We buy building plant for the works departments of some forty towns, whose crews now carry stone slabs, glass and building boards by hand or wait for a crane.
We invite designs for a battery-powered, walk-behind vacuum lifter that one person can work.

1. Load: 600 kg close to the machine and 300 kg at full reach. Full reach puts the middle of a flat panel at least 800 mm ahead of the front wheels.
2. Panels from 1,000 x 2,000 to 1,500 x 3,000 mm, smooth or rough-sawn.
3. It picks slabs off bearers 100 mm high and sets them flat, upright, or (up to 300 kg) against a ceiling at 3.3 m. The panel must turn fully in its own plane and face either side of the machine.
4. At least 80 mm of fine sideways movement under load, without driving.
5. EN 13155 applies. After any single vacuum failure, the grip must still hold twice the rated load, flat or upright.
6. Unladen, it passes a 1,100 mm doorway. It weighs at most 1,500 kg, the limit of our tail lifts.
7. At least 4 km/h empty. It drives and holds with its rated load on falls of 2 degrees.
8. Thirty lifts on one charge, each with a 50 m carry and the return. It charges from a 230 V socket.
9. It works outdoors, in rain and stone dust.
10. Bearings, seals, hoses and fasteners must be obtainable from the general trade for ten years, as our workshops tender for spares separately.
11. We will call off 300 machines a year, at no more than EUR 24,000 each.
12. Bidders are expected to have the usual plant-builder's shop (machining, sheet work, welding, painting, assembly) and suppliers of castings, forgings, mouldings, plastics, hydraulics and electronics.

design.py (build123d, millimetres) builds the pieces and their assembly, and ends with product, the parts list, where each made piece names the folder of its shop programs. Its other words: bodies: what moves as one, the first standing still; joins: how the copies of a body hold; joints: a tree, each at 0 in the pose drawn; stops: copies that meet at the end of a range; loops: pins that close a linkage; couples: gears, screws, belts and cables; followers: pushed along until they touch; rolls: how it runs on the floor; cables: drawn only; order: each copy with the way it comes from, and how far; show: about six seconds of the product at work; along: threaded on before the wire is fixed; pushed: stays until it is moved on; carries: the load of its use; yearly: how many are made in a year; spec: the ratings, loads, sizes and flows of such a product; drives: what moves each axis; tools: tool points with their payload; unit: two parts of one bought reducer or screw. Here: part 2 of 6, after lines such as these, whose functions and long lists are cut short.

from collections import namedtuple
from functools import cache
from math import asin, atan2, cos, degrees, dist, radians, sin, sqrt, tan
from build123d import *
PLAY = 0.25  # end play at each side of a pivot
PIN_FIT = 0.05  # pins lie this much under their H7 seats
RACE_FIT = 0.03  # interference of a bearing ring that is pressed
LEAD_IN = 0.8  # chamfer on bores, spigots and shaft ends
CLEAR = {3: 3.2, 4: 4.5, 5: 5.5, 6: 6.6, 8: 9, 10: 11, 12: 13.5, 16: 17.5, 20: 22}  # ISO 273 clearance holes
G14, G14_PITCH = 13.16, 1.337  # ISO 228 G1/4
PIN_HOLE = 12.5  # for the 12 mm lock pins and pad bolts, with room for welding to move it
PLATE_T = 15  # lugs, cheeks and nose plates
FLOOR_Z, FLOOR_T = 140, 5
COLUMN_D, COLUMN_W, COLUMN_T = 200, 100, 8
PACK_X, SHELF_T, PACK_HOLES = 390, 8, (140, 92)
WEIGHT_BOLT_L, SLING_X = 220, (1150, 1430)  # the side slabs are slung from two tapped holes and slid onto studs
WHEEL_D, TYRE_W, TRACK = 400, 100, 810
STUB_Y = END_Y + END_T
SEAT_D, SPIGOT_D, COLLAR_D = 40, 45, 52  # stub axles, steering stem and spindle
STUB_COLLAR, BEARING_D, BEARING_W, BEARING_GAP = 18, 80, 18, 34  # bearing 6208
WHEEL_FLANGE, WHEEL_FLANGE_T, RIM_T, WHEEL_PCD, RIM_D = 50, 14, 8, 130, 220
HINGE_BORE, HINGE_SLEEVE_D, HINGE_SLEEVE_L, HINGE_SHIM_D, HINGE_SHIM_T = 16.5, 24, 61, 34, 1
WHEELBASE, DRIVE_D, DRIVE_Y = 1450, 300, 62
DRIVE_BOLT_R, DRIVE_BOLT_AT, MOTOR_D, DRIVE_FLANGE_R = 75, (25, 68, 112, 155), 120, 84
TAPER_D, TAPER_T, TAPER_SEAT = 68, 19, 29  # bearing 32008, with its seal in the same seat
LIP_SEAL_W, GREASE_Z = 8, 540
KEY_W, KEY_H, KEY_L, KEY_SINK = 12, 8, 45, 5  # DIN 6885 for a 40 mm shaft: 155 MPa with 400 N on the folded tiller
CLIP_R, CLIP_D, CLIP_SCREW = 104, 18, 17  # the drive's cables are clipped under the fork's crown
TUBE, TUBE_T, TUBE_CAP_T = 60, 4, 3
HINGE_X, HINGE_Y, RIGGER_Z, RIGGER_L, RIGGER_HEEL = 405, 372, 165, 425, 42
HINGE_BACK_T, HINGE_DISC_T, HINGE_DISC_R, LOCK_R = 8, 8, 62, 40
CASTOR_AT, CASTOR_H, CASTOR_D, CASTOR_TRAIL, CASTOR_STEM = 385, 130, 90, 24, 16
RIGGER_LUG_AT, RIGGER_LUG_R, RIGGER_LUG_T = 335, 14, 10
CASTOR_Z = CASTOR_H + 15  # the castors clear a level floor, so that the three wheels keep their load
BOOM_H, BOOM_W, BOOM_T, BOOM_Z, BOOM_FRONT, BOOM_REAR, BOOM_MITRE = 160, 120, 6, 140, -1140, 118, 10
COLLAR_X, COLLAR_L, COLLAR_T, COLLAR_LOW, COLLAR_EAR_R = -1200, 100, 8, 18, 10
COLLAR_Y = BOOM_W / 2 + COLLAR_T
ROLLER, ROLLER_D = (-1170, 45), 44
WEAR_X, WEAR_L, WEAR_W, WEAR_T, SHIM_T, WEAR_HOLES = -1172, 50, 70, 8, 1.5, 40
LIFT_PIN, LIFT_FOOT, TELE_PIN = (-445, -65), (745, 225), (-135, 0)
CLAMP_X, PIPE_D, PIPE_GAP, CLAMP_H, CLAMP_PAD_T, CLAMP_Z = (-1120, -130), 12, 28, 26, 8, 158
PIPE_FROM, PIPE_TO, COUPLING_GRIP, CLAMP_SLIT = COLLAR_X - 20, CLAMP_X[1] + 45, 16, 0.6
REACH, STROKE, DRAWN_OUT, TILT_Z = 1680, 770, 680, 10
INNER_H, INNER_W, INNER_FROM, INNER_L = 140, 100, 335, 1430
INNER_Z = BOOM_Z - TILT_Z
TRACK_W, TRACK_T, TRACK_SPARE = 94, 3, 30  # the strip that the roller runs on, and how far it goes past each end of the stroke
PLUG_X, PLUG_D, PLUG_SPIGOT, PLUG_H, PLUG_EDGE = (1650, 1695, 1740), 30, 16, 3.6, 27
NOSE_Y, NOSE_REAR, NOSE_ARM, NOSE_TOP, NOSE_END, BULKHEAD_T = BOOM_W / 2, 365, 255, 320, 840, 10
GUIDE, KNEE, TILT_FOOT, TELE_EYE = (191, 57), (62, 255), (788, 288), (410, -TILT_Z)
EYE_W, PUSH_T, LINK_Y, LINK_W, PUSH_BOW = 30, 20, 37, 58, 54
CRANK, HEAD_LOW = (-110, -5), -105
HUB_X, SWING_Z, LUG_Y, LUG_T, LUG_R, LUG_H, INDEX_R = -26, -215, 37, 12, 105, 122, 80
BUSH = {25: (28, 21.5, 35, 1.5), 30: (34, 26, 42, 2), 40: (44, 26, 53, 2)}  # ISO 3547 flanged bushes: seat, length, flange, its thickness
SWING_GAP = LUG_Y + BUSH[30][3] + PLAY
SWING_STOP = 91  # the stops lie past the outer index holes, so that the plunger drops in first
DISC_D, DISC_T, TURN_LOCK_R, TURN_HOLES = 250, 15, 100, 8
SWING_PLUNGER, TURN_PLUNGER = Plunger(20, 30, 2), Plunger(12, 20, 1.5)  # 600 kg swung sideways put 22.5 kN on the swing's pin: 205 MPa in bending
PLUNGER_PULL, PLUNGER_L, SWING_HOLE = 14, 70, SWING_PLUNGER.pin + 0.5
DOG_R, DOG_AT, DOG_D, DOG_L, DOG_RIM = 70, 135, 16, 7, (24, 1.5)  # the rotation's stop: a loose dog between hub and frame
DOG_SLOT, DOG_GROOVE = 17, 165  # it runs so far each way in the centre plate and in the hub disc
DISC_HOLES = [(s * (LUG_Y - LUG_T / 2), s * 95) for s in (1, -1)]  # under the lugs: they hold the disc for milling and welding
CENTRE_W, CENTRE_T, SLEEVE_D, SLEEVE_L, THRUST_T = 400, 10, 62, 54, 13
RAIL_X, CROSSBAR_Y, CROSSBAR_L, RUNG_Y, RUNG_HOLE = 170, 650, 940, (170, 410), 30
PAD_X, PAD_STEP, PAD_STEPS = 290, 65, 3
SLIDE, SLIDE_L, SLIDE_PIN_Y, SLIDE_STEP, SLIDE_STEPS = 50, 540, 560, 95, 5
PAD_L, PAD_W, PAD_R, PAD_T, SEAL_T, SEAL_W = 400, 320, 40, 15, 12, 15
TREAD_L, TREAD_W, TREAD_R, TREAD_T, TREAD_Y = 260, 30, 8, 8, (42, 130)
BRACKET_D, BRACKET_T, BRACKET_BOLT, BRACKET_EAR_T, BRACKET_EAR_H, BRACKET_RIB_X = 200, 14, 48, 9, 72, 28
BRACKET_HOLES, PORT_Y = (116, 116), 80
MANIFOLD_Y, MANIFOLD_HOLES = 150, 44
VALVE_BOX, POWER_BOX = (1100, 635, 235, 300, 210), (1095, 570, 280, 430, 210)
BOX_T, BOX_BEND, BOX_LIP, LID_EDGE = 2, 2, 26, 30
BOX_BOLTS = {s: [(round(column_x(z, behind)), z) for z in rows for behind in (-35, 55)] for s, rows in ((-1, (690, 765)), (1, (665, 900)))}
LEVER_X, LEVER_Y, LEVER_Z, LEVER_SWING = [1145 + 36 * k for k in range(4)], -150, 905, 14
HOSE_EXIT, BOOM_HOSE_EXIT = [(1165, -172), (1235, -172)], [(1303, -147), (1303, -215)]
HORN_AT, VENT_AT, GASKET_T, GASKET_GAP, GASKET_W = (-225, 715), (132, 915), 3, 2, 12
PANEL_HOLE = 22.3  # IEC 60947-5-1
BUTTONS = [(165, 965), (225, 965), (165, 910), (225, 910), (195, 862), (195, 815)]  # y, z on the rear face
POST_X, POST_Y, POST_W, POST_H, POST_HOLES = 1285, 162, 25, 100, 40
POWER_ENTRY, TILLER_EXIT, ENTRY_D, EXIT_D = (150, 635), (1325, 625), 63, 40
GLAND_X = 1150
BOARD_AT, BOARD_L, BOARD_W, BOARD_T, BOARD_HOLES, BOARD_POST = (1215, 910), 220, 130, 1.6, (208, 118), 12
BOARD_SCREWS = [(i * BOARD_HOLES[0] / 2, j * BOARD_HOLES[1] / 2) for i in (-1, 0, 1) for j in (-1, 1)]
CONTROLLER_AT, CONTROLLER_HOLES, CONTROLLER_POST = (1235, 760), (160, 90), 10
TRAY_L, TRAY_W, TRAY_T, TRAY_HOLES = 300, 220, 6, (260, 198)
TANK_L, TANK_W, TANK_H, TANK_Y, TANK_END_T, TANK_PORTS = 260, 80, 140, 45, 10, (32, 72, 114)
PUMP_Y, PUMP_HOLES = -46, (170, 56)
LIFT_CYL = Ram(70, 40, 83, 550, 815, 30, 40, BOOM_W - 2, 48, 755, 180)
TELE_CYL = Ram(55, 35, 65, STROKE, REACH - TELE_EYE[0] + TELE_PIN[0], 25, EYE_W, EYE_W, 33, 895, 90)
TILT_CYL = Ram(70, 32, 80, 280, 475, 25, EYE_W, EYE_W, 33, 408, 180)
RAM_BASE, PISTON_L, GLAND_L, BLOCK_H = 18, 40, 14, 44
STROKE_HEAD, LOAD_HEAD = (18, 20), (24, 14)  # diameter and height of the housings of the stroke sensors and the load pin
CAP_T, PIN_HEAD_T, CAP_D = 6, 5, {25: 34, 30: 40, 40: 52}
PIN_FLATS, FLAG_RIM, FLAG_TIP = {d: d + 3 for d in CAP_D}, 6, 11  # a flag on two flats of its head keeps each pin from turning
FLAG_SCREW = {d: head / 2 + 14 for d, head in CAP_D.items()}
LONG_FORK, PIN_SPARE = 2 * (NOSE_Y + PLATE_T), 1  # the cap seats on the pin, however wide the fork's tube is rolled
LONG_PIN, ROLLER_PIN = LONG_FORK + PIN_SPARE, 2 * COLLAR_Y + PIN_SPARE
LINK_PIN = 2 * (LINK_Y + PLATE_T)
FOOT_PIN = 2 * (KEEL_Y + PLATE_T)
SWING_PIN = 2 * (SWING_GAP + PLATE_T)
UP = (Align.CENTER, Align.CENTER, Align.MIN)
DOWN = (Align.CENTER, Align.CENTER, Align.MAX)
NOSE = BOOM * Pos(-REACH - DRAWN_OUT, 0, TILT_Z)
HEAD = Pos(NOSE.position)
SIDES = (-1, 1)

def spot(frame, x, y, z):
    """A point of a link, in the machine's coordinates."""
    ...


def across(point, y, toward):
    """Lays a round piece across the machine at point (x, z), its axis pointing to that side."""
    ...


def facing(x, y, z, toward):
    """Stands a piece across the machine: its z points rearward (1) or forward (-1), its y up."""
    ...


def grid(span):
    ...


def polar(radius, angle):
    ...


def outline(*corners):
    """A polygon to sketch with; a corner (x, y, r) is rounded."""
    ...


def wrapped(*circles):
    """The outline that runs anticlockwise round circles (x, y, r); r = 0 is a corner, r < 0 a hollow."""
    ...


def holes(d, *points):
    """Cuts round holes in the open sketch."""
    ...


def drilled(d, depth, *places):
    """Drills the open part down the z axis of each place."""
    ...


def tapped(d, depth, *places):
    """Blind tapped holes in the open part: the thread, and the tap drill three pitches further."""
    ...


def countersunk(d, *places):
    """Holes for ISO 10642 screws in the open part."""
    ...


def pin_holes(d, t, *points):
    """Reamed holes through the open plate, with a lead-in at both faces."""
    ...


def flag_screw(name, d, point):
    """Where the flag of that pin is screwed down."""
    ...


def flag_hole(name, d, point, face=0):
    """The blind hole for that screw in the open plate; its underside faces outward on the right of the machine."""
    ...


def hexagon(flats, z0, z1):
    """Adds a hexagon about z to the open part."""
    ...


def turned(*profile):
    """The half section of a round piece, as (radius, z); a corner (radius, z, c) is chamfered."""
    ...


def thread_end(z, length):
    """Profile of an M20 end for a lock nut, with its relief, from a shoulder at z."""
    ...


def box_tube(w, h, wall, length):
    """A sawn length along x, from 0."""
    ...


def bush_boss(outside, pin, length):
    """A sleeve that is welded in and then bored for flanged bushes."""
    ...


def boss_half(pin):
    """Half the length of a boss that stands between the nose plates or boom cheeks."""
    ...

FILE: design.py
def make_hinge_sleeve():
    """The bolt clamps it and its shims between the hinge's plates, and the outrigger or tiller turns on it."""
    bore, outside, length = HINGE_BORE / 2, HINGE_SLEEVE_D / 2, HINGE_SLEEVE_L
    with BuildPart() as sleeve:
        revolve(turned((bore, 0, 0.5), (outside, 0, 0.5), (outside, length, 0.5), (bore, length, 0.5)), Axis.Z)
    return sleeve.part


def make_hinge_shim():
    """Chosen at fitting, from 0.5 to 2, to fill the welded gap; it is also the thrust washer, and leaves 0.5 of end play at its side."""
    with BuildPart() as shim:
        with BuildSketch():
            Circle(HINGE_SHIM_D / 2)
            holes(HINGE_BORE, (0, 0))
        extrude(amount=HINGE_SHIM_T)
    return shim.part


def make_outrigger_arm():
    with BuildPart() as arm:
        with Locations((-RIGGER_HEEL, 0, 0)):
            add(box_tube(TUBE, TUBE, TUBE_T, RIGGER_HEEL + RIGGER_L))
        drilled(HINGE_SLEEVE_D + 0.2, TUBE, Pos(0, 0, TUBE / 2))
        drilled(PIN_HOLE, TUBE, Pos(LOCK_R, 0, TUBE / 2))
    return arm.part


def make_castor_foot():
    with BuildPart() as foot:
        Cylinder(20, RIGGER_Z - CASTOR_Z, align=UP)
        Hole(CASTOR_STEM / 2)
    return foot.part


def make_outrigger_lug():
    """A lashing eye under the arm, inboard of the castor."""
    r = RIGGER_LUG_R
    with BuildPart() as lug:
        with BuildSketch():
            add(wrapped((r, 0, 0), (-r, 0, 0), (0, -r, r)))
            holes(12, (0, -r))
        extrude(amount=RIGGER_LUG_T)
    return lug.part


def make_tube_cap():
    with BuildPart() as cap:
        with BuildSketch():
            RectangleRounded(TUBE, TUBE, 2 * TUBE_T)
        extrude(amount=TUBE_CAP_T)
    return cap.part


# Outer boom

BOOM_END = Pos(BOOM_REAR, 0, BOOM_Z) * Rot(0, 90 - BOOM_MITRE, 0)


def make_outer_boom():
    with BuildPart() as boom:
        with Locations((BOOM_FRONT, 0, BOOM_Z)):
            add(box_tube(BOOM_W, BOOM_H, BOOM_T, BOOM_REAR - BOOM_FRONT + BOOM_H / 2))
        split(bisect_by=Plane(BOOM_END), keep=Keep.BOTTOM)
    return boom.part


def make_boom_cap():
    with BuildPart() as cap:
        with BuildSketch():
            RectangleRounded(BOOM_H + 2, BOOM_W, 2 * BOOM_T)
        extrude(amount=FLOOR_T)
    return cap.part


def make_boom_cheek():
    with BuildPart() as cheek:
        with BuildSketch():
            add(wrapped((-157, 110, 10), (*TELE_PIN, 32), (0, 0, 92), (82, 110, 10)))
        extrude(amount=PLATE_T)
        pin_holes(40, PLATE_T, (0, 0))
        pin_holes(TELE_CYL.pin, PLATE_T, TELE_PIN)
        flag_hole("pivot", 40, (0, 0))
        flag_hole("telescope foot", TELE_CYL.pin, TELE_PIN)
    return cheek.part


def make_lift_lug():
    with BuildPart() as lug:
        with BuildSketch():
            add(wrapped((-590, 100, 8), (*LIFT_PIN, 40), (-390, 100, 8)))
        extrude(amount=PLATE_T)
        pin_holes(LIFT_CYL.pin, PLATE_T, LIFT_PIN)
        flag_hole("lift", LIFT_CYL.pin, LIFT_PIN)
    return lug.part


def make_eye_boss():
    """Welded inside a plate, it carries the pin right up to the cylinder's eye."""
    bore, outside, length = TELE_CYL.pin / 2, 21, NOSE_Y - EYE_W / 2 - 1
    with BuildPart() as boss:
        revolve(turned((bore, 0, LEAD_IN), (outside, 0, LEAD_IN), (outside, length, LEAD_IN), (bore, length, LEAD_IN)), Axis.Z)
    return boss.part


COLLAR_TOP, COLLAR_BEND = BOOM_Z + BOOM_H / 2 + COLLAR_T, 12


def collar_side():
    """Side view of the collar: ahead of the tube, an ear reaches down to the roller."""
    rear, under = COLLAR_X + COLLAR_L, BOOM_Z - BOOM_H / 2
    return outline((COLLAR_X, COLLAR_TOP), (COLLAR_X, COLLAR_LOW, COLLAR_EAR_R), (BOOM_FRONT, COLLAR_LOW, COLLAR_EAR_R), (BOOM_FRONT, under, COLLAR_EAR_R), (rear, under), (rear, COLLAR_TOP))


def make_mouth_collar():
    inside = COLLAR_Y - COLLAR_T
    with BuildPart() as collar:
        with BuildSketch(Plane.YZ.offset(COLLAR_X)):
            add(outline((-COLLAR_Y, COLLAR_LOW), (-inside, COLLAR_LOW), (-inside, COLLAR_TOP - COLLAR_T, COLLAR_BEND), (inside, COLLAR_TOP - COLLAR_T, COLLAR_BEND), (inside, COLLAR_LOW), (COLLAR_Y, COLLAR_LOW),
                        (COLLAR_Y, COLLAR_TOP, COLLAR_BEND + COLLAR_T), (-COLLAR_Y, COLLAR_TOP, COLLAR_BEND + COLLAR_T)))
        extrude(amount=COLLAR_L)
        with BuildSketch(Plane.XZ):
            add(collar_side())
        extrude(amount=COLLAR_Y, both=True, mode=Mode.INTERSECT)
        drilled(25, 2 * COLLAR_Y, across(ROLLER, COLLAR_Y, 1))
        drilled(6, COLLAR_T, *[across((CLAMP_X[0], CLAMP_Z), s * COLLAR_Y, s) for s in SIDES], across(flag_screw("roller", 25, ROLLER), COLLAR_Y, 1))
        drilled(CLEAR[6], COLLAR_T, *WEAR_SCREWS)
    return collar.part


WEAR_FACE = COLLAR_T + SHIM_T + WEAR_T
WEAR_PLACES = [*[across((WEAR_X, BOOM_Z), s * (COLLAR_Y - WEAR_FACE), s) for s in SIDES], Pos(WEAR_X, 0, COLLAR_TOP - WEAR_FACE)]
WEAR_SCREWS = [place * Pos(0, s * WEAR_HOLES / 2, WEAR_FACE) for place in WEAR_PLACES for s in SIDES]


def wear_plate(hole, t):
    with BuildPart(mode=Mode.PRIVATE) as plate:
        with BuildSketch():
            RectangleRounded(WEAR_L, WEAR_W, 4)
            holes(hole, *[(0, s * WEAR_HOLES / 2) for s in SIDES])
        extrude(amount=t)
    return plate.part


def make_wear_pad():
    return wear_plate(7, WEAR_T)


def make_wear_shim():
    """Its thickness is chosen at fitting, to leave 0.5 at each pad."""
    return wear_plate(CLEAR[6], SHIM_T)


def make_wear_plug():
    """Faced at fitting to suit the two tubes; the outer tube keeps it in its hole."""
    spigot = (PLUG_SPIGOT + 0.09) / 2
    with BuildPart() as plug:
        revolve(turned((0, -BOOM_T), (spigot, -BOOM_T, LEAD_IN), (spigot, 0), (PLUG_D / 2, 0), (PLUG_D / 2, PLUG_H, 1), (0, PLUG_H)), Axis.Z)
    return plug.part


ROLLER_HALF = boss_half(25)


def make_boom_roller():
    return bush_boss(ROLLER_D, 25, 2 * ROLLER_HALF)


def make_clamp_pad():
    with BuildPart() as pad:
        with BuildSketch():
            RectangleRounded(40, 56, 4)
            holes(6, (0, 0))
        extrude(amount=CLAMP_PAD_T)
    return pad.part


def make_boom_pipe():
    with BuildPart() as pipe:
        with BuildSketch(Plane.YZ):
            Circle(PIPE_D / 2)
            Circle(PIPE_D / 2 - 1.5, mode=Mode.SUBTRACT)
        extrude(amount=PIPE_TO - PIPE_FROM)
    return pipe.part


# Inner boom and tilt linkage

# The plugs sit by the tube's corners, so that no wall is bent; the top, which carries the load, has three pairs
PLUG_ROWS = [(0, PLUG_X, INNER_W, INNER_H), (90, PLUG_X[-1:], INNER_H, INNER_W), (180, PLUG_X[-1:], INNER_W, INNER_H), (270, PLUG_X[-1:], INNER_H, INNER_W)]
PLUG_PLACES = [Pos(x, 0, INNER_Z) * Rot(turn, 0, 0) * Pos(0, s * (wide / 2 - PLUG_EDGE), deep / 2) for turn, row, wide, deep in PLUG_ROWS for x in row for s in SIDES]


def make_inner_boom():
    with BuildPart() as boom:
        with Locations((INNER_FROM, 0, INNER_Z)):
            add(box_tube(INNER_W, INNER_H, BOOM_T, INNER_L))
        drilled(PLUG_SPIGOT, BOOM_T, *PLUG_PLACES)
    return boom.part


def make_track_strip():
    """Both its edges are welded full length into the flares under the tube's corners, so that the roller's load goes up the webs; its face is left bare."""
    with BuildPart() as strip:
        with BuildSketch():
            RectangleRounded(STROKE + 2 * TRACK_SPARE, TRACK_W, 5)
        extrude(amount=TRACK_T)
    return strip.part


def make_nose_plate():
    with BuildPart() as plate:
        with BuildSketch():
            add(wrapped((0, 0, 55), (*TELE_EYE, 32), (NOSE_REAR + 15, 37, -15), (NOSE_REAR + 30, NOSE_ARM - 30, -30), (NOSE_END, NOSE_ARM, 0), (NOSE_END, NOSE_TOP, 0), (375, NOSE_TOP - 70, 70)))
        extrude(amount=PLATE_T)
        pin_holes(30, PLATE_T, (0, 0))
        pin_holes(25, PLATE_T, GUIDE, TELE_EYE, TILT_FOOT)
        for pin_place in (("tilt", 30, (0, 0)), ("guide", 25, GUIDE), ("telescope eye", 25, TELE_EYE), ("tilt foot", 25, TILT_FOOT)):
            flag_hole(*pin_place)
    return plate.part


def make_nose_packer():
    with BuildPart() as packer:
        with BuildSketch():
            Rectangle(80, INNER_H - 4 * BOOM_T, align=(Align.MIN, Align.CENTER))
        extrude(amount=NOSE_Y - INNER_W / 2)
    return packer.part


def make_nose_bulkhead():
    with BuildPart() as bulkhead:
        with BuildSketch():
            Rectangle(2 * NOSE_Y, INNER_H + 16)
        extrude(amount=BULKHEAD_T)
    return bulkhead.part


def make_nose_tie():
    with BuildPart() as tie:
        with BuildSketch():
            Rectangle(LONG_FORK, NOSE_TOP - NOSE_ARM)
        extrude(amount=SHELF_T)
    return tie.part


KNEE_AT, GUIDE_AT, CRANK_AT = spot(NOSE, KNEE[0], 0, KNEE[1]), spot(NOSE, GUIDE[0], 0, GUIDE[1]), spot(HEAD, CRANK[0], 0, CRANK[1])
GUIDE_L, PUSH_L = dist(GUIDE_AT, KNEE_AT), dist(CRANK_AT, KNEE_AT)
PUSH_Y = LINK_Y - PLAY - BUSH[25][3] - PUSH_T


def make_guide_link():
    with BuildPart() as link:
        with BuildSketch():
            add(wrapped((0, 0, 34), (GUIDE_L, 0, LINK_W / 2)))
            holes(42.4, (0, 0))
        extrude(amount=PLATE_T)
        pin_holes(25, PLATE_T, (GUIDE_L, 0))
        flag_hole("knee", 25, (GUIDE_L, 0))
    return link.part


def make_guide_sleeve():
    return bush_boss(42, 25, 2 * boss_half(25))


def make_push_link():
    with BuildPart() as link:
        with BuildSketch():
            with BuildLine(mode=Mode.PRIVATE) as path:
                SagittaArc((0, 0), (PUSH_L, 0), PUSH_BOW)
            SlotArc(path.edge(), LINK_W)
        extrude(amount=PUSH_T)
        pin_holes(BUSH[25][0], PUSH_T, (0, 0), (PUSH_L, 0))
    return link.part


def make_link_strut():
    with BuildPart() as strut:
        Cylinder(15, 2 * PUSH_Y, align=UP)
    return strut.part


# Head and hub


def make_head_plate():
    back = HUB_X + SWING_GAP + PLATE_T
    with BuildPart() as plate:
        with BuildSketch():
            add(wrapped((-112, HEAD_LOW + 10, 10), (back, HEAD_LOW, 0), (back, -150, 0), (58, -130, 10), (0, 0, 66), (-88, 24, 40), (*CRANK, 32)))
            holes(54.4, (0, 0))
        extrude(amount=PLATE_T)
        pin_holes(25, PLATE_T, CRANK)
        flag_hole("crank", 25, CRANK)
    return plate.part


def make_tilt_boss():
    return bush_boss(54, 30, 2 * boss_half(30))


def swing_plate(locked):
    top = HEAD_LOW - SWING_Z
    with BuildPart(mode=Mode.PRIVATE) as plate:
        with BuildSketch():
            half = [(LINK_PIN / 2 + 4, 0), (LINK_PIN / 2 + 4, top), (LINK_Y, top), (LINK_Y, top + 35)]
            add(outline(*half, *[(-y, z) for y, z in reversed(half)]))
            Circle(LINK_PIN / 2 + 4)
            if locked:
                holes(SWING_PLUNGER.thread, (0, INDEX_R))
        extrude(amount=PLATE_T)
        pin_holes(30, PLATE_T, (0, 0))
        if not locked:
            flag_hole("swing", 30, (0, 0), PLATE_T)
    return plate.part


def make_front_swing_plate():
    return swing_plate(True)


def make_rear_swing_plate():
    return swing_plate(False)


def make_hub_lug():
    flank = (HEAD_LOW - SWING_Z) * sin(radians(SWING_STOP)) + (LINK_Y + PLATE_T) * cos(radians(SWING_STOP))  # the flanks meet the head plates at full swing
    with BuildPart() as lug:
        with BuildSketch():
            add(wrapped((-flank, -LUG_H, 0), (flank, -LUG_H, 0), (flank, -LINK_Y, 0), (0, 0, LUG_R), (-flank, -LINK_Y, 0)))
            holes(54.4, (0, 0))
            holes(SWING_HOLE, *[polar(INDEX_R, a) for a in (0, 90, 180)])
        extrude(amount=LUG_T)
    return lug.part


def make_swing_boss():
    return bush_boss(54, 30, 2 * LUG_Y)


def dog_way(swing):
    """A curved slot in which the stop dog runs so far each way."""
    half = swing - degrees(0.3 / DOG_R)
    with BuildSketch(mode=Mode.PRIVATE) as slot:
        with BuildLine(mode=Mode.PRIVATE) as path:
            CenterArc((0, 0), DOG_R, DOG_AT - half, 2 * half)
        SlotArc(path.edge(), DOG_D + 0.6)
    return slot.sketch


def make_stop_dog():
    """Its rim lies between hub and frame. The frame takes it along, so that it makes a whole turn and no more."""
    r, rim, t = DOG_D / 2, DOG_RIM[0] / 2, DOG_RIM[1]
    with BuildPart() as dog:
        revolve(turned((0, -DOG_L), (r, -DOG_L, 0.5), (r, 0), (rim, 0), (rim, t), (r, t), (r, t + DOG_L, 0.5), (0, t + DOG_L)), Axis.Z)
    return dog.part


def make_hub_disc():
    with BuildPart() as disc:
        with BuildSketch():
            Circle(DISC_D / 2)
            holes(SPIGOT_D + 0.3, (0, 0))
            holes(TURN_PLUNGER.thread, (TURN_LOCK_R, 0))
            holes(CLEAR[6], *DISC_HOLES)
        extrude(amount=DISC_T)
        extrude(dog_way(DOG_GROOVE), amount=DOG_L, dir=(0, 0, 1), mode=Mode.SUBTRACT)
    return disc.part


SPINDLE_L = PLAY + 2 * BUSH[40][3] + SLEEVE_L + THRUST_T


def make_spindle():
    with BuildPart() as spindle:
        journal = (SEAT_D - PIN_FIT) / 2
        revolve(turned((0, -DISC_T), (SPIGOT_D / 2, -DISC_T, 8), (SPIGOT_D / 2, 0), (journal, 0), (journal, SPINDLE_L, LEAD_IN), *thread_end(SPINDLE_L, 31)), Axis.Z)  # the load hangs on the weld in the deep chamfer
    return spindle.part


# Pad frame

FRAME_RAIL_HALF = CROSSBAR_Y - TUBE / 2
PAD_HOLES = [PAD_X + k * PAD_STEP for k in range(PAD_STEPS)]


def make_centre_plate():
    with BuildPart() as plate:
        with BuildSketch():
            RectangleRounded(CENTRE_W - 16, CENTRE_W - 16, 5)
            holes(SLEEVE_D + 0.4, (0, 0))
            holes(PIN_HOLE, *[polar(TURN_LOCK_R, 360 * k / TURN_HOLES) for k in range(TURN_HOLES)])
            add(dog_way(DOG_SLOT), mode=Mode.SUBTRACT)
        extrude(amount=CENTRE_T)
    return plate.part


def make_frame_sleeve():
    return bush_boss(SLEEVE_D, 40, SLEEVE_L)


def make_sleeve_rib():
    """Four run from the sleeve to the rails and rungs; the shallow end passes over the rung's grommet."""
    length, deep, shallow = RAIL_X - TUBE / 2 - SLEEVE_D / 2, SLEEVE_L - CENTRE_T - 6, 12
    with BuildPart() as rib:
        with BuildSketch():
            add(outline((0, 0), (0, -deep), (20, -deep, 10), (length - 25, -shallow, 10), (length, -shallow), (length, 0)))
        extrude(amount=CENTRE_T)
    return rib.part


def make_frame_rail():
    with BuildPart() as rail:
        with Locations((-FRAME_RAIL_HALF, 0, 0)):
            add(box_tube(TUBE, TUBE, TUBE_T, 2 * FRAME_RAIL_HALF))
        drilled(10.5, TUBE, *[Pos(s * SLIDE_PIN_Y, 0, TUBE / 2) for s in SIDES])
        drilled(4, TUBE_T, *[across((MANIFOLD_Y + s * MANIFOLD_HOLES / 2, 0), TUBE / 2, 1) for s in SIDES])
    return rail.part


def make_frame_rung():
    half = RAIL_X - TUBE / 2
    with BuildPart() as rung:
        with Locations((-half, 0, 0)):
            add(box_tube(TUBE, TUBE, TUBE_T, 2 * half))
        drilled(RUNG_HOLE, TUBE, across((0, 0), TUBE / 2, 1))  # the vacuum tubes pass here
    return rung.part


def make_middle_arm():
    start = RAIL_X + TUBE / 2
    with BuildPart() as arm:
        with Locations((start, 0, 0)):
            add(box_tube(TUBE, TUBE, TUBE_T, CROSSBAR_L / 2 - start))
        drilled(PIN_HOLE, TUBE, *[across((x, 0), TUBE / 2, 1) for x in PAD_HOLES])
    return arm.part


def make_crossbar():
    with BuildPart() as bar:
        with Locations((-CROSSBAR_L / 2, 0, 0)):
            add(box_tube(TUBE, TUBE, TUBE_T, CROSSBAR_L))
        drilled(PIN_HOLE, TUBE, *[across((x, 0), TUBE / 2, 1) for x in (0, *PAD_HOLES, *[-x for x in PAD_HOLES])])
    return bar.part


def make_crossbar_slide():
    with BuildPart() as slide:
        add(box_tube(SLIDE, SLIDE, TUBE_T, SLIDE_L))
        drilled(CLEAR[10], SLIDE, *[Pos(FRAME_RAIL_HALF - SLIDE_PIN_Y + k * SLIDE_STEP, 0, SLIDE / 2) for k in range(SLIDE_STEPS)])
    return slide.part


BRACKET_EAR_Y, BRACKET_STOCK = TUBE / 2 + 0.8, 2  # room for the tube's tolerance and both coats


def bracket_casting():
    """The pad bracket as cast, with stock under its base and between its ears."""
    inner, outer, lean = BRACKET_EAR_Y - BRACKET_STOCK, BRACKET_EAR_Y + BRACKET_EAR_T + 0.8, (BRACKET_EAR_H - BRACKET_T) * tan(radians(2))
    with BuildPart(mode=Mode.PRIVATE) as casting:
        with BuildSketch(Plane.XY.offset(-BRACKET_STOCK)):
            Circle(BRACKET_D / 2 + BRACKET_STOCK * tan(radians(3)))
        extrude(amount=BRACKET_T + BRACKET_STOCK, taper=3)
        for s in SIDES:
            with BuildSketch(Plane.XY.offset(BRACKET_T)):
                add(outline((-84, s * (inner - lean)), (84, s * (inner - lean)), (84, s * (outer + lean)), (-84, s * (outer + lean))))
            with BuildSketch(Plane.XY.offset(BRACKET_EAR_H)):
                add(outline((-40, s * inner), (40, s * inner), (40, s * outer), (-40, s * outer)))
            loft(ruled=True)
            for x in (-BRACKET_RIB_X, BRACKET_RIB_X):
                with BuildSketch(Plane.XY.offset(BRACKET_T)):
                    add(outline((x - 6, s * (outer - 4)), (x + 6, s * (outer - 4)), (x + 6, s * 88), (x - 6, s * 88)))
                with BuildSketch(Plane.XY.offset(BRACKET_EAR_H)):
                    add(outline((x - 4, s * (outer - 4)), (x + 4, s * (outer - 4)), (x + 4, s * (outer + 5)), (x - 4, s * (outer + 5))))
                loft(ruled=True)
        fillet(casting.edges().filter_by(GeomType.CIRCLE, reverse=True).filter_by_position(Axis.Z, BRACKET_T - 0.01, BRACKET_T + 0.01), 2)
    return casting.part


def make_pad_bracket():
    with BuildPart() as bracket:
        add(bracket_casting())
        split(bisect_by=Plane.XY)
        with Locations((0, 0, BRACKET_T)):
            Box(BRACKET_D, 2 * BRACKET_EAR_Y, BRACKET_EAR_H, align=UP, mode=Mode.SUBTRACT)
        drilled(CLEAR[6], BRACKET_T, *[Pos(x, y, BRACKET_T) for x, y in grid(BRACKET_HOLES)])
        drilled(24, BRACKET_T, Pos(0, PORT_Y, BRACKET_T))
        drilled(PIN_HOLE, 100, across((0, BRACKET_BOLT), 50, 1))
        drilled(25, 10, *[across((0, BRACKET_BOLT), s * (BRACKET_EAR_Y + BRACKET_EAR_T + 10), s) for s in SIDES])  # spot faces
    return bracket.part


def make_pad_plate():
    with BuildPart() as plate:
        with BuildSketch():
            RectangleRounded(PAD_W, PAD_L, PAD_R)
            holes(G14, (0, PORT_Y))
        extrude(amount=PAD_T)
        tapped(6, 9.5, *[Pos(x, y, PAD_T) for x, y in grid(BRACKET_HOLES)])  # blind, as they lie inside the seal
    return plate.part


def make_pad_seal():
    with BuildPart() as seal:
        with BuildSketch():
            RectangleRounded(PAD_W, PAD_L, PAD_R)
            RectangleRounded(PAD_W - 2 * SEAL_W, PAD_L - 2 * SEAL_W, PAD_R - SEAL_W, mode=Mode.SUBTRACT)
        extrude(amount=SEAL_T)
    return seal.part


def make_pad_tread():
    """The panel is drawn down onto four of these: they grip it, keep it flat, and stop it when the seal is squeezed by a third."""
    with BuildPart() as tread:
        with BuildSketch():
            RectangleRounded(TREAD_L, TREAD_W, TREAD_R)
        extrude(amount=TREAD_T)
    return tread.part


# Pins, each with a head in a flag at one end and a screwed cap at the other


def pin(d, length):
    with BuildPart(mode=Mode.PRIVATE) as part:
        shank, head = (d - PIN_FIT) / 2, CAP_D[d] / 2
        revolve(turned((0, -PIN_HEAD_T), (head, -PIN_HEAD_T, 1), (head, 0), (shank, 0), (shank, length, 1), (0, length)), Axis.Z)
        tapped(8, 18, Pos(0, 0, length))
        with Locations(*[(s * (PIN_FLATS[d] / 2 + head), 0, 0) for s in SIDES]):
            Box(2 * head, 2 * head, PIN_HEAD_T, align=DOWN, mode=Mode.SUBTRACT)
    return part.part


def make_pivot_pin():
    return pin(40, LONG_PIN)


def make_heavy_pin():
    return pin(30, LONG_PIN)


def make_load_pin():
    """Strain gauges in its shank read the lift cylinder's whole force, also with the piston at an end of its stroke; the flag sets their direction."""
    with BuildPart() as part:
        add(pin(LIFT_CYL.pin, FOOT_PIN))
        with Locations((0, 0, -PIN_HEAD_T)):
            Cylinder(LOAD_HEAD[0] / 2, LOAD_HEAD[1], align=DOWN)
    return part.part


def make_swing_pin():
    return pin(30, SWING_PIN)


def make_boom_pin():
    return pin(25, LONG_PIN)


def make_link_pin():
    return pin(25, LINK_PIN)


def make_roller_pin():
    return pin(25, ROLLER_PIN)


def pin_cap(d):
    with BuildPart(mode=Mode.PRIVATE) as cap:
        revolve(turned((0, 0), (CAP_D[d] / 2, 0), (CAP_D[d] / 2, CAP_T, 1), (0, CAP_T)), Axis.Z)
        countersunk(8, Pos(0, 0, CAP_T))
    return cap.part


def make_small_cap():
    return pin_cap(25)


def make_medium_cap():
    return pin_cap(30)


def make_large_cap():
    return pin_cap(40)


def pin_flag(d):
    """A teardrop whose window takes the flats of the pin's head; its tip points along y."""
    with BuildPart(mode=Mode.PRIVATE) as flag:
        with BuildSketch():
            add(wrapped((0, 0, CAP_D[d] / 2 + FLAG_RIM), (0, FLAG_SCREW[d], FLAG_TIP)))
            add(Circle(CAP_D[d] / 2 + 1, mode=Mode.PRIVATE) & Rectangle(PIN_FLATS[d] + 0.4, 2 * CAP_D[d], mode=Mode.PRIVATE), mode=Mode.SUBTRACT)
        extrude(amount=PIN_HEAD_T)
        countersunk(6, Pos(0, FLAG_SCREW[d], PIN_HEAD_T))
    return flag.part


def make_small_flag():
    return pin_flag(25)


def make_medium_flag():
    return pin_flag(30)


def make_large_flag():
    return pin_flag(40)


# Cabinets: drawn where they stand, open to the outside


def lid_screws(box):
    x, z, length, height, _ = box
    return [(x + length / 2 + i, z + height / 2 + j) for i, j in grid((length - 2 * LID_EDGE, height - BOX_LIP - 4))]


def tray_section(box, s):
    """The back, top and bottom of a cabinet, in y and z; top and bottom end in lips for the lid."""
    _, z, _, height, depth = box
    back, front, t, bend = COLUMN_W / 2, COLUMN_W / 2 + depth, BOX_T, BOX_BEND
    half = lambda z0, up: [(s * (back + t), z0 + up * t, bend), (s * (front - t), z0 + up * t, bend), (s * (front - t), z0 + up * BOX_LIP), (s * front, z0 + up * BOX_LIP), (s * front, z0, bend + t), (s * back, z0, bend + t)]
    return outline(*half(z, 1), *reversed(half(z + height, -1)))


def cabinet(box, s, short):
    """A channel of folded sheet on side s of the column; it ends so far short of the cabinet's rear face."""
    x, _, length, _, depth = box
    back, front = COLUMN_W / 2, COLUMN_W / 2 + depth
    with BuildPart(mode=Mode.PRIVATE) as tray:
        with BuildSketch(Plane.YZ.offset(x + length - short)):
            add(tray_section(box, s))
        extrude(amount=short + BOX_T - length)
        drilled(6.4, BOX_T, *[across(p, s * front, s) for p in lid_screws(box)])
        drilled(CLEAR[8], BOX_T, *[across(p, s * (back + BOX_T), s) for p in BOX_BOLTS[s]])
    return tray.part


def make_valve_cabinet():
    x, z, length, height, depth = VALVE_BOX
    rear, back, front, corner = x + length, -COLUMN_W / 2, -COLUMN_W / 2 - depth, BOX_T + BOX_BEND + 0.5
    with BuildPart() as box:
        add(cabinet(VALVE_BOX, -1, corner))
        with BuildSketch(Plane.XY.offset(z + corner)):  # the rear wall is folded too
            add(outline((rear - corner, back - BOX_T), (rear - corner, back), (rear, back, BOX_BEND + BOX_T), (rear, front), (rear - BOX_T, front), (rear - BOX_T, back - BOX_T, BOX_BEND)))
        extrude(amount=height - 2 * corner)
        drilled(PANEL_HOLE, BOX_T, facing(rear, *HORN_AT, 1))
        with BuildSketch(Plane.XY.offset(z + height)):
            with Locations(*[(x, LEVER_Y) for x in LEVER_X]):
                SlotOverall(34, 12, rotation=90)
        extrude(amount=-BOX_T, mode=Mode.SUBTRACT)
        drilled(40, BOX_T, *[Pos(x, y, z + height) for x, y in BOOM_HOSE_EXIT])
        drilled(50, BOX_T, *[Pos(x, y, z + BOX_T) for x, y in HOSE_EXIT])
    return box.part


def cabinet_end(box, *openings):
    """An end wall, in y and z, with holes (diameter, place)."""
    _, z, _, height, depth = box
    with BuildPart(mode=Mode.PRIVATE) as wall:
        with BuildSketch():
            with Locations(((COLUMN_W + depth) / 2, z + height / 2)):
                RectangleRounded(depth, height, BOX_BEND + BOX_T)
            for d, place in openings:
                holes(d, place)
        extrude(amount=BOX_T)
    return wall.part


def make_cabinet_front():
    """Welded on, as the valve cabinet is too short to fold both its ends."""
    return cabinet_end(VALVE_BOX)


def make_power_cabinet():
    """Splash-proof: both end walls are welded on all round, the lid has a gasket, and each opening has its gland or membrane."""
    _, z, _, height, _ = POWER_BOX
    inside = COLUMN_W / 2 + BOX_T
    with BuildPart() as box:
        add(cabinet(POWER_BOX, 1, BOX_T))
        drilled(EXIT_D, BOX_T, across(TILLER_EXIT, inside, 1))
        drilled(16.2, BOX_T, *[Pos(GLAND_X, y, z + height) for y in FILTER_Y])
        drilled(CLEAR[6], BOX_T, *[Pos(POST_X + s * POST_HOLES / 2, POST_Y, z + height) for s in SIDES])
        drilled(4.2, BOX_T, *[across((BOARD_AT[0] + i, BOARD_AT[1] + j), inside, 1) for i, j in BOARD_SCREWS])
        drilled(7.1, BOX_T, *[across((CONTROLLER_AT[0] + i, CONTROLLER_AT[1] + j), inside, 1) for i, j in grid(CONTROLLER_HOLES)])
    return box.part


def make_power_front():
    return cabinet_end(POWER_BOX, (ENTRY_D, POWER_ENTRY), (12.2, VENT_AT))


def make_button_panel():
    return cabinet_end(POWER_BOX, *[(PANEL_HOLE, place) for place in BUTTONS])


def make_lid_gasket():
    """Closed-cell sponge on the power lid, squeezed by a third."""
    _, _, length, height, _ = POWER_BOX
    with BuildPart() as gasket:
        with BuildSketch():
            RectangleRounded(length, height, 4)
            RectangleRounded(length - 2 * GASKET_W, height - 2 * BOX_LIP, 4, mode=Mode.SUBTRACT)
            holes(CLEAR[5], *lid_screws((-length / 2, -height / 2, length, height, 0)))
        extrude(amount=GASKET_T)
    return gasket.part


def cabinet_lid(box):
    x, z, length, height, _ = box
    with BuildPart(mode=Mode.PRIVATE) as lid:
        with BuildSketch():
            with Locations((x + length / 2, z + height / 2)):
                RectangleRounded(length, height, 4)
            holes(CLEAR[5], *lid_screws(box))
        extrude(amount=BOX_T)
    return lid.part


def make_valve_lid():
    return cabinet_lid(VALVE_BOX)


def make_power_lid():
    return cabinet_lid(POWER_BOX)


FILTER_Z, FILTER_HOLES = POST_H - 18, 44


def make_filter_post():
    with BuildPart() as post:
        Box(70, POST_W, POST_H, align=UP)
        tapped(6, 14, *[Pos(s * POST_HOLES / 2, 0, 0) * Rot(180, 0, 0) for s in SIDES])
        drilled(5, POST_W, *[across((s * FILTER_HOLES / 2, FILTER_Z), POST_W / 2, 1) for s in SIDES])
    return post.part

def make_heat_plate():
    """Leads the traction controller's heat into the cabinet's back and the column."""
    with BuildPart() as plate:
        with BuildSketch():
            RectangleRounded(CONTROLLER_HOLES[0] + 20, CONTROLLER_HOLES[1] + 20, 5)
            holes(8, *grid(CONTROLLER_HOLES))
        extrude(amount=CONTROLLER_POST - BOX_T)
    return plate.part


def make_relay_board():
    with BuildPart() as board:
        with BuildSketch():
            Rectangle(BOARD_L, BOARD_W)
            holes(CLEAR[3], *BOARD_SCREWS)
        extrude(amount=BOARD_T)
    return board.part


# Vacuum trays, which also hold the batteries down


def make_vacuum_tray():
    with BuildPart() as tray:
        with BuildSketch():
            RectangleRounded(TRAY_L, TRAY_W, 6)
            with Locations(*[(0, s * TRAY_W / 2) for s in SIDES]):  # room for the lift cylinder
                SlotOverall(TRAY_HOLES[0] - 26, 24, mode=Mode.SUBTRACT)
            holes(CLEAR[8], *grid(TRAY_HOLES))
            holes(5, *[(x, PUMP_Y + y) for x, y in grid(PUMP_HOLES)])
        extrude(amount=TRAY_T)
    return tray.part


def make_reservoir():
    with BuildPart() as tank:
        add(box_tube(TANK_W, TANK_H, TUBE_T, TANK_L))
    return tank.part


def reservoir_end(ports):
    with BuildPart(mode=Mode.PRIVATE) as end:
        with BuildSketch():
            RectangleRounded(TANK_W, TANK_H, 2 * TUBE_T, align=(Align.CENTER, Align.MIN))
            if ports:
                holes(G14, *[(0, z) for z in ports])
        extrude(amount=TANK_END_T)
    return end.part


def make_reservoir_end():
    return reservoir_end(())


def make_reservoir_head():
    return reservoir_end(TANK_PORTS)


# Standard fasteners


def screw(d, length, head, height, key, shape="cap"):
    with BuildPart(mode=Mode.PRIVATE) as part:
        top = {"cap": [(head / 2, 0), (head / 2, height, d / 10), (0, height)], "button": [(head / 2, 0), (head / 2, 0.2 * height), (0.42 * head, 0.6 * height), (0.25 * head, height), (0, height)]}[shape]
        revolve(turned((0, -length), (d / 2, -length, 0.6), (d / 2, 0), *top), Axis.Z)
        with BuildSketch(Plane.XY.offset(height)):
            RegularPolygon(key / 2, 6, major_radius=False)
        extrude(amount=-0.55 * height, mode=Mode.SUBTRACT)
    return part.part


def socket_screw(d, length):
    """ISO 4762"""
    return screw(d, length, {4: 7, 5: 8.5, 6: 10, 8: 13}[d], d, {4: 3, 5: 4, 6: 5, 8: 6}[d])


def button_screw(d, length):
    """ISO 7380"""
    return screw(d, length, {3: 5.7, 4: 7.6, 5: 9.5, 6: 10.5, 8: 14}[d], 0.55 * d, {3: 2, 4: 2.5, 5: 3, 6: 4, 8: 5}[d], "button")


SHOULDER = {10: (16, 7, 13), 12: (18, 8, 16)}  # ISO 7379: head, its height, length of the thread
LONG_SHOULDER = 80


def shoulder_screw(d, length):
    """Its nut seats on the shoulder, so that the tube or fork on it isn't crushed."""
    head, height, tail = SHOULDER[d]
    with BuildPart(mode=Mode.PRIVATE) as part:
        add(screw(d, length, head, height, d / 2))
        with Locations((0, 0, -length)):
            Cylinder((d - 2) / 2, tail, align=DOWN)
    return part.part


def sunk_screw(d, length):
    """ISO 10642"""
    with BuildPart(mode=Mode.PRIVATE) as part:
        revolve(turned((0, -length), (d / 2, -length, d / 10), (d / 2, -0.62 * d), (1.12 * d, 0), (0, 0)), Axis.Z)
        with BuildSketch():
            RegularPolygon(0.32 * d, 6, major_radius=False)
        extrude(amount=-0.44 * d, mode=Mode.SUBTRACT)
    return part.part


SPANNER = {8: 13, 10: 16, 12: 18, 16: 24, 20: 30}


def hex_bolt(d, length):
    """ISO 4017"""
    with BuildPart(mode=Mode.PRIVATE) as part:
        with BuildSketch():
            RegularPolygon(SPANNER[d] / 2, 6, major_radius=False)
        extrude(amount=0.625 * d)
        Cylinder(d / 2, length, align=DOWN)
    return part.part


def lock_nut(d):
    """ISO 7040"""
    height = {8: 6.8, 10: 8.4, 16: 14.8, 20: 18}[d]
    with BuildPart(mode=Mode.PRIVATE) as part:
        with BuildSketch():
            RegularPolygon(SPANNER[d] / 2, 6, major_radius=False)
        extrude(amount=height)
        Cylinder(0.47 * SPANNER[d], height + 0.3 * d, align=UP)
        Hole(d / 2)
    return part.part


def plain_nut(d, flats, height):
    with BuildPart(mode=Mode.PRIVATE) as part:
        hexagon(flats, 0, height)
        Hole(d / 2)
    return part.part


def make_weight_bolt():
    """A stud of threaded rod."""
    with BuildPart() as rod:
        revolve(turned((0, -WEIGHT_BOLT_L), (10, -WEIGHT_BOLT_L, 0.6), (10, 0), (0, 0)), Axis.Z)
    return rod.part


def make_eye_bolt():
    """DIN 580 M12"""
    with BuildPart() as bolt:
        revolve(turned((0, -20.5), (6, -20.5, 1), (6, 0), (15, 0), (15, 4.5), (3.4, 10), (0, 10)), Axis.Z)
        with Locations(Pos(0, 0, 26) * Rot(0, 90, 0)):
            Torus(21, 6)
    return bolt.part


def make_grease_nipple():
    """DIN 71412 A, M6"""
    with BuildPart() as part:
        revolve(turned((0, -5.5), (3, -5.5, 0.6), (3, 3), (2.45, 4.4), (2.45, 5.8), (3.25, 6.8), (3.25, 7.9), (1.6, 10.5), (0, 10.5)), Axis.Z)
        hexagon(7, 0, 3)
        drilled(2.5, 8.5, Pos(0, 0, 3))
    return part.part


CLIP_BAND, CLIP_LINER = 0.8, 1.5
CLIP_Z = CLIP_D / 2 + CLIP_LINER + CLIP_BAND


def make_cable_clip():
    """A rubber-lined P-clip; the cables run along y, and the screw is at +x."""
    with BuildPart() as clip:
        with BuildSketch(Plane.XZ):
            with Locations((0, CLIP_Z)):
                Circle(CLIP_Z)
            Rectangle(CLIP_SCREW + 6, 2 * CLIP_BAND, align=(Align.MIN, Align.MIN))
            holes(CLIP_D, (0, CLIP_Z))
        extrude(amount=6, both=True)
        drilled(5.3, 2 * CLIP_BAND, Pos(CLIP_SCREW, 0, 2 * CLIP_BAND))
    return clip.part


TIE_SPAN = 16


def make_cable_tie():
    """Drawn tight round two 12 mm hoses and the lead between them."""
    with BuildPart() as tie:
        with BuildSketch():
            SlotCenterToCenter(TIE_SPAN, 14.4)
            with Locations((0, -9)):
                Rectangle(6, 5)
            SlotCenterToCenter(TIE_SPAN, 12, mode=Mode.SUBTRACT)
        extrude(amount=2.4, both=True)
    return tie.part


def ring(bore, outside, z0, z1):
    with BuildPart(mode=Mode.PRIVATE) as part:
        revolve(turned((bore / 2, z0), (outside / 2, z0), (outside / 2, z1), (bore / 2, z1)), Axis.Z)
    return part.part


def make_clinch_nut():
    with BuildPart() as nut:
        revolve(turned((2.5, -0.9), (3.2, -0.9), (3.2, 0), (4.35, 0), (4.35, 2), (2.5, 2)), Axis.Z)
    return nut.part


def make_stem_key():
    with BuildPart() as key:
        with BuildSketch():
            SlotOverall(KEY_L, KEY_W, rotation=90)
        extrude(amount=KEY_H)
    return key.part


def grommet(hole, panel=BOX_T):
    with BuildPart(mode=Mode.PRIVATE) as part:
        r, lip = hole / 2, hole / 2 + (3 if hole > 30 else 1.5)
        revolve(turned((r - 4, -panel - 2.2, 0.5), (lip, -panel - 2.2, 0.8), (lip, -panel), (r, -panel), (r, 0), (lip, 0), (lip, 2.2, 0.8), (r - 4, 2.2, 0.5)), Axis.Z)
    return part.part


ENTRY_LANES = [*[(*polar(9, 90 * k + 45), 10) for k in range(4)], *[(*polar(21, 30 * k), 5) for k in range(12)]]  # four thick ones, and the thin ones round them


def cable_entry(hole, lanes):
    """A rubber membrane that snaps into the wall and closes round each cable (x, y, diameter)."""
    with BuildPart(mode=Mode.PRIVATE) as part:
        add(grommet(hole))
        with BuildSketch():
            Circle(hole / 2 - 3)
            for x, y, d in lanes:
                holes(d, (x, y))
        extrude(amount=-BOX_T)
    return part.part


def make_tube_gland():
    """M16 x 1.5, closed on a 10 mm tube."""
    with BuildPart() as gland:
        revolve(turned((0, -7), (8, -7, 0.7), (8, 0), (9.5, 0), (9.5, 1), (9, 1), (9, 23, 3), (0, 23)), Axis.Z)
        hexagon(19, 1, 5.5)
        hexagon(19, 6.5, 15)
        Hole(5)
    return gland.part


def make_cabinet_vent():
    with BuildPart() as vent:
        revolve(turned((0, -10), (6, -10, 0.6), (6, 0), (8, 0), (8, 9, 2), (0, 9)), Axis.Z)
        hexagon(17, 0, 4)
    return vent.part


# Bearings


def flanged_bush(d):
    seat, length, flange, thick = BUSH[d]
    with BuildPart(mode=Mode.PRIVATE) as bush:
        revolve(turned((d / 2, thick - length), (seat / 2, thick - length, 0.5), (seat / 2, 0), (flange / 2, 0), (flange / 2, thick), (d / 2, thick, 0.5)), Axis.Z)
    return bush.part


def make_wheel_bearing_inner():
    with BuildPart() as inner:
        revolve(turned((SEAT_D / 2, 0, 1), (26.5, 0), (26.5, 4), (33, 7), (33, BEARING_W - 7), (26.5, BEARING_W - 4), (26.5, BEARING_W), (SEAT_D / 2, BEARING_W, 1)), Axis.Z)
    return inner.part


def make_wheel_bearing_outer():
    with BuildPart() as outer:
        revolve(turned((26.55, 0.5), (34, 0.5), (34, 0), (BEARING_D / 2, 0, 1), (BEARING_D / 2, BEARING_W, 1), (34, BEARING_W), (34, BEARING_W - 0.5), (26.55, BEARING_W - 0.5),
                       (26.55, BEARING_W - 3.95), (33.05, BEARING_W - 6.95), (33.05, 6.95), (26.55, 3.95)), Axis.Z)
    return outer.part


def make_taper_cup():
    with BuildPart() as cup:
        revolve(turned((28.25, 0), (TAPER_D / 2, 0, 1), (TAPER_D / 2, 14.5), (31.85, 14.5)), Axis.Z)
    return cup.part


def make_taper_cone():
    with BuildPart() as cone:
        revolve(turned((SEAT_D / 2, 0), (23, 0), (23, 2), (28.7, 2), (32, 15.3), (27, 16.5), (27, TAPER_T), (SEAT_D / 2, TAPER_T, 1)), Axis.Z)
    return cone.part


def make_stem_seal():
    """DIN 3760 AS, from its outer face; the lips are drawn as they sit."""
    shaft, seat, w = COLLAR_D / 2, (TAPER_D - RACE_FIT) / 2, LIP_SEAL_W
    with BuildPart() as seal:
        revolve(turned((shaft + 1.8, 0), (seat, 0, 0.5), (seat, w, 0.5), (seat - 2, w), (seat - 2, 2.2), (shaft + 2.6, 2.2), (shaft + 2.6, w - 0.5), (shaft + 1.8, w - 0.5), (shaft, 5.8), (shaft + 1.6, 2.2), (shaft, 0.8), (shaft, 0.3)), Axis.Z)
    return seal.part


def make_thrust_race():
    return ring(42, 60, 0, 3.5)


def make_thrust_balls():
    with BuildPart() as race:
        add(ring(SEAT_D, 60, THRUST_T - 3.5, THRUST_T))
        with Locations((0, 0, 6.55)):
            Torus(25, 3.03)
    return race.part


# Wheels


def tyre(outside, inside, lugs):
    """Solid rubber, with staggered lugs on both shoulders."""
    r, w = outside / 2, TYRE_W / 2
    with BuildPart(mode=Mode.PRIVATE) as part:
        with BuildSketch(Plane.XZ):
            add(outline((inside / 2, -w + 5), (inside / 2 + 14, -w), (r, -w, 18), (r, w, 18), (inside / 2 + 14, w), (inside / 2, w - 5)))
        revolve(axis=Axis.Z)
        with Locations(*[Rot(0, 0, 360 * (k + (s + 1) / 4 + 0.25) / lugs) * Pos(r, 0, s * (w - 12)) for k in range(lugs) for s in SIDES]):
            Box(24, 14, 60, mode=Mode.SUBTRACT)
    return part.part


TYRE_MIDDLE = TRACK / 2 - TYRE_W / 2 - STUB_Y
RIM_AT = WHEEL_FLANGE + WHEEL_FLANGE_T - TYRE_MIDDLE


def make_front_rim():
    with BuildPart() as rim:
        r, w = RIM_D / 2, TYRE_W / 2 - 5
        revolve(turned((50, RIM_AT), (r - 6, RIM_AT), (r - 6, -w), (r, -w), (r, w), (r - 6, w), (r - 6, RIM_AT + RIM_T + 10), (r - 20, RIM_AT + RIM_T), (50, RIM_AT + RIM_T)), Axis.Z)
        drilled(CLEAR[12], RIM_T, *[Pos(*polar(WHEEL_PCD / 2, 72 * k), RIM_AT + RIM_T) for k in range(5)])
    return rim.part


def drive_housing(s, end):
    """One half of the drive's case, flanged for a fork leg."""
    with BuildPart(mode=Mode.PRIVATE) as case:
        flange = DRIVE_Y - 10
        revolve(turned(*[(r, s * z) for r, z in ((10.05, 11), (65, 11), (65, flange), (DRIVE_FLANGE_R, flange), (DRIVE_FLANGE_R, DRIVE_Y), (MOTOR_D / 2, DRIVE_Y), (MOTOR_D / 2, end - 8), (MOTOR_D / 2 - 8, end), (10.05, end),
                                                (10.05, end - 12), (38, end - 12), (38, 25), (10.05, 25))]), Axis.Z)
        drilled(8, 10, *[Pos(*polar(DRIVE_BOLT_R, -a), s * DRIVE_Y) * Rot(90 - 90 * s, 0, 0) for a in DRIVE_BOLT_AT])
    return case.part


MOTOR_END, GEAR_END, BRAKE_L = 170, 130, 40
TERMINAL_BOX = (-82, 12, 40 - MOTOR_END)


def make_drive_motor():
    with BuildPart() as motor:
        add(drive_housing(-1, MOTOR_END))
        with Locations(TERMINAL_BOX):
            Box(36, 40, 50, align=(Align.MIN, Align.CENTER, Align.CENTER))
        drilled(76, MOTOR_END - 37, Pos(0, 0, -25))
    return motor.part


def make_drive_gear_case():
    return drive_housing(1, GEAR_END)


def make_drive_brake():
    with BuildPart() as brake:
        revolve(turned((10.05, GEAR_END), (55, GEAR_END), (55, GEAR_END + 10), (62, GEAR_END + 10), (62, GEAR_END + BRAKE_L, 4), (0, GEAR_END + BRAKE_L), (0, GEAR_END + 32), (10.05, GEAR_END + 32)), Axis.Z)
    return brake.part


def make_drive_rotor():
    with BuildPart() as rotor:
        revolve(turned((0, 2 - MOTOR_END), (10, 2 - MOTOR_END), (10, 12.1 - MOTOR_END), (37.5, 12.1 - MOTOR_END), (37.5, -25.1), (10, -25.1), (10, GEAR_END + 30), (0, GEAR_END + 30)), Axis.Z)
    return rotor.part


def make_drive_hub():
    with BuildPart() as hub:
        w = TYRE_W / 2 - 5
        revolve(turned((10.5, -10.9), (65.05, -10.9), (65.05, -w), (RIM_D / 2, -w), (RIM_D / 2, w), (65.05, w), (65.05, 10.9), (10.5, 10.9)), Axis.Z)
    return hub.part


CASTOR_RACE, CASTOR_W = 56, 36
CASTOR_AXLE = (-CASTOR_TRAIL, CASTOR_D / 2 - CASTOR_H)


def make_castor_stem():
    with BuildPart() as stem:
        revolve(turned((0, 18), (CASTOR_STEM / 2, 18, 1), (CASTOR_STEM / 2, 0), (CASTOR_RACE / 2, 0, 2), (CASTOR_RACE / 2, -15), (7, -15), (7, -25.1), (11, -25.1), (11, -29), (0, -29)), Axis.Z)
    return stem.part


def make_castor_fork():
    with BuildPart() as fork:
        with BuildSketch(Plane.XZ):
            add(wrapped((*CASTOR_AXLE, 14), (26, -28, 0), (26, -15.1, 0), (-34, -15.1, 0)))
        extrude(amount=CASTOR_W / 2 + 7, both=True)
        with Locations((0, 0, -25)):
            Box(200, CASTOR_W + 6, 200, align=DOWN, mode=Mode.SUBTRACT)
        drilled(14.1, 30, Pos(0, 0, 0))
        with Locations(across(CASTOR_AXLE, 0, 1)):
            Cylinder(6, CASTOR_W + 26)
    return fork.part


def make_castor_wheel():
    with BuildPart() as wheel:
        r, w = CASTOR_D / 2, CASTOR_W / 2
        revolve(turned((6.05, -w - 2.9), (14, -w - 2.9), (14, 5 - w), (r - 12, 5 - w), (r - 10, -w), (r, -w, 4), (r, w, 4), (r - 10, w), (r - 12, w - 5), (14, w - 5), (14, w + 2.9), (6.05, w + 2.9)), Axis.Z)
    return wheel.part


def make_lock_pin():
    with BuildPart() as part:
        revolve(turned((0, -92), (6, -92, 2), (6, 0), (11, 0), (11, 5), (7, 7), (7, 16), (14, 20), (14, 26, 2), (0, 26)), Axis.Z)
    return part.part


# Cylinders: along x from the rear pin, drawn closed


def ram_eye(x, toward, ram, reach, width):
    with BuildPart(mode=Mode.PRIVATE) as eye:
        with BuildSketch(Plane.XZ):
            with Locations((x, 0)):
                Circle(ram.pin)
        extrude(amount=width / 2, both=True)
        with Locations((x + toward * reach / 2, 0, 0)):
            Box(reach, ram.eye, 1.3 * ram.pin)
        drilled(ram.pin + 0.05, width, across((x, 0), width / 2, 1))
    return eye.part


def ram_end(ram):
    """Where the piston stops at full stroke."""
    return ram.neck + RAM_BASE + PISTON_L + ram.stroke


def along_x(*profile):
    with BuildPart(mode=Mode.PRIVATE) as part:
        with BuildSketch():
            add(outline(*profile))
        revolve(axis=Axis.X)
    return part.part


def ram_block(ram):
    """Start, length and width of the load-holding valve."""
    return ram.neck + 14, *((130, 50) if ram is TILT_CYL else (85, 56) if ram is TELE_CYL else (85, 38))


def stroke_socket(ram):
    """Where the lead leaves the stroke sensor's head, which stands on the barrel's base; z points along the lead."""
    return Pos(ram.neck + RAM_BASE - 2, 0, ram.tube / 2 + STROKE_HEAD[1] - 7) * Rot(90, 0, 0)


def ram_barrel(ram):
    r = ram.tube / 2
    start, length, width = ram_block(ram)
    port = ram_end(ram) - 30
    with BuildPart(mode=Mode.PRIVATE) as barrel:
        with Locations(Rot(ram.ports, 0, 0)):
            with Locations((start + length / 2, 0, 0)):  # pad for the valve
                Box(length - 10, 34, r + 6, align=UP)
            with Locations((port, 0, 0)):  # rod-side port, and its pipe
                Cylinder(10, r + 26, align=UP)
            with Locations(Pos((start + length + port) / 2, 0, r + 16) * Rot(0, 90, 0)):
                Cylinder(5, port - start - length)
        with Locations((stroke_socket(ram).position.X, 0, 0)):  # stroke sensor
            Cylinder(STROKE_HEAD[0] / 2, r + STROKE_HEAD[1], align=UP)
        add(along_x((ram.neck, 0), (ram.neck, r - 6), (ram.neck + 6, r), (ram.front, r), (ram.front, 0)))
        add(along_x((ram.neck + RAM_BASE, 0), (ram.neck + RAM_BASE, ram.bore / 2), (ram.front, ram.bore / 2), (ram.front, 0)), mode=Mode.SUBTRACT)
        add(ram_eye(0, 1, ram, ram.neck, ram.eye))
    return barrel.part


def ram_gland(ram):
    rod, end = ram.rod / 2 + 0.03, ram.front + GLAND_L
    return along_x((ram_end(ram), rod), (ram_end(ram), ram.bore / 2), (ram.front, ram.bore / 2), (ram.front, ram.tube / 2 - 1), (end - 3, ram.tube / 2 - 1), (end, ram.tube / 2 - 4), (end, rod))
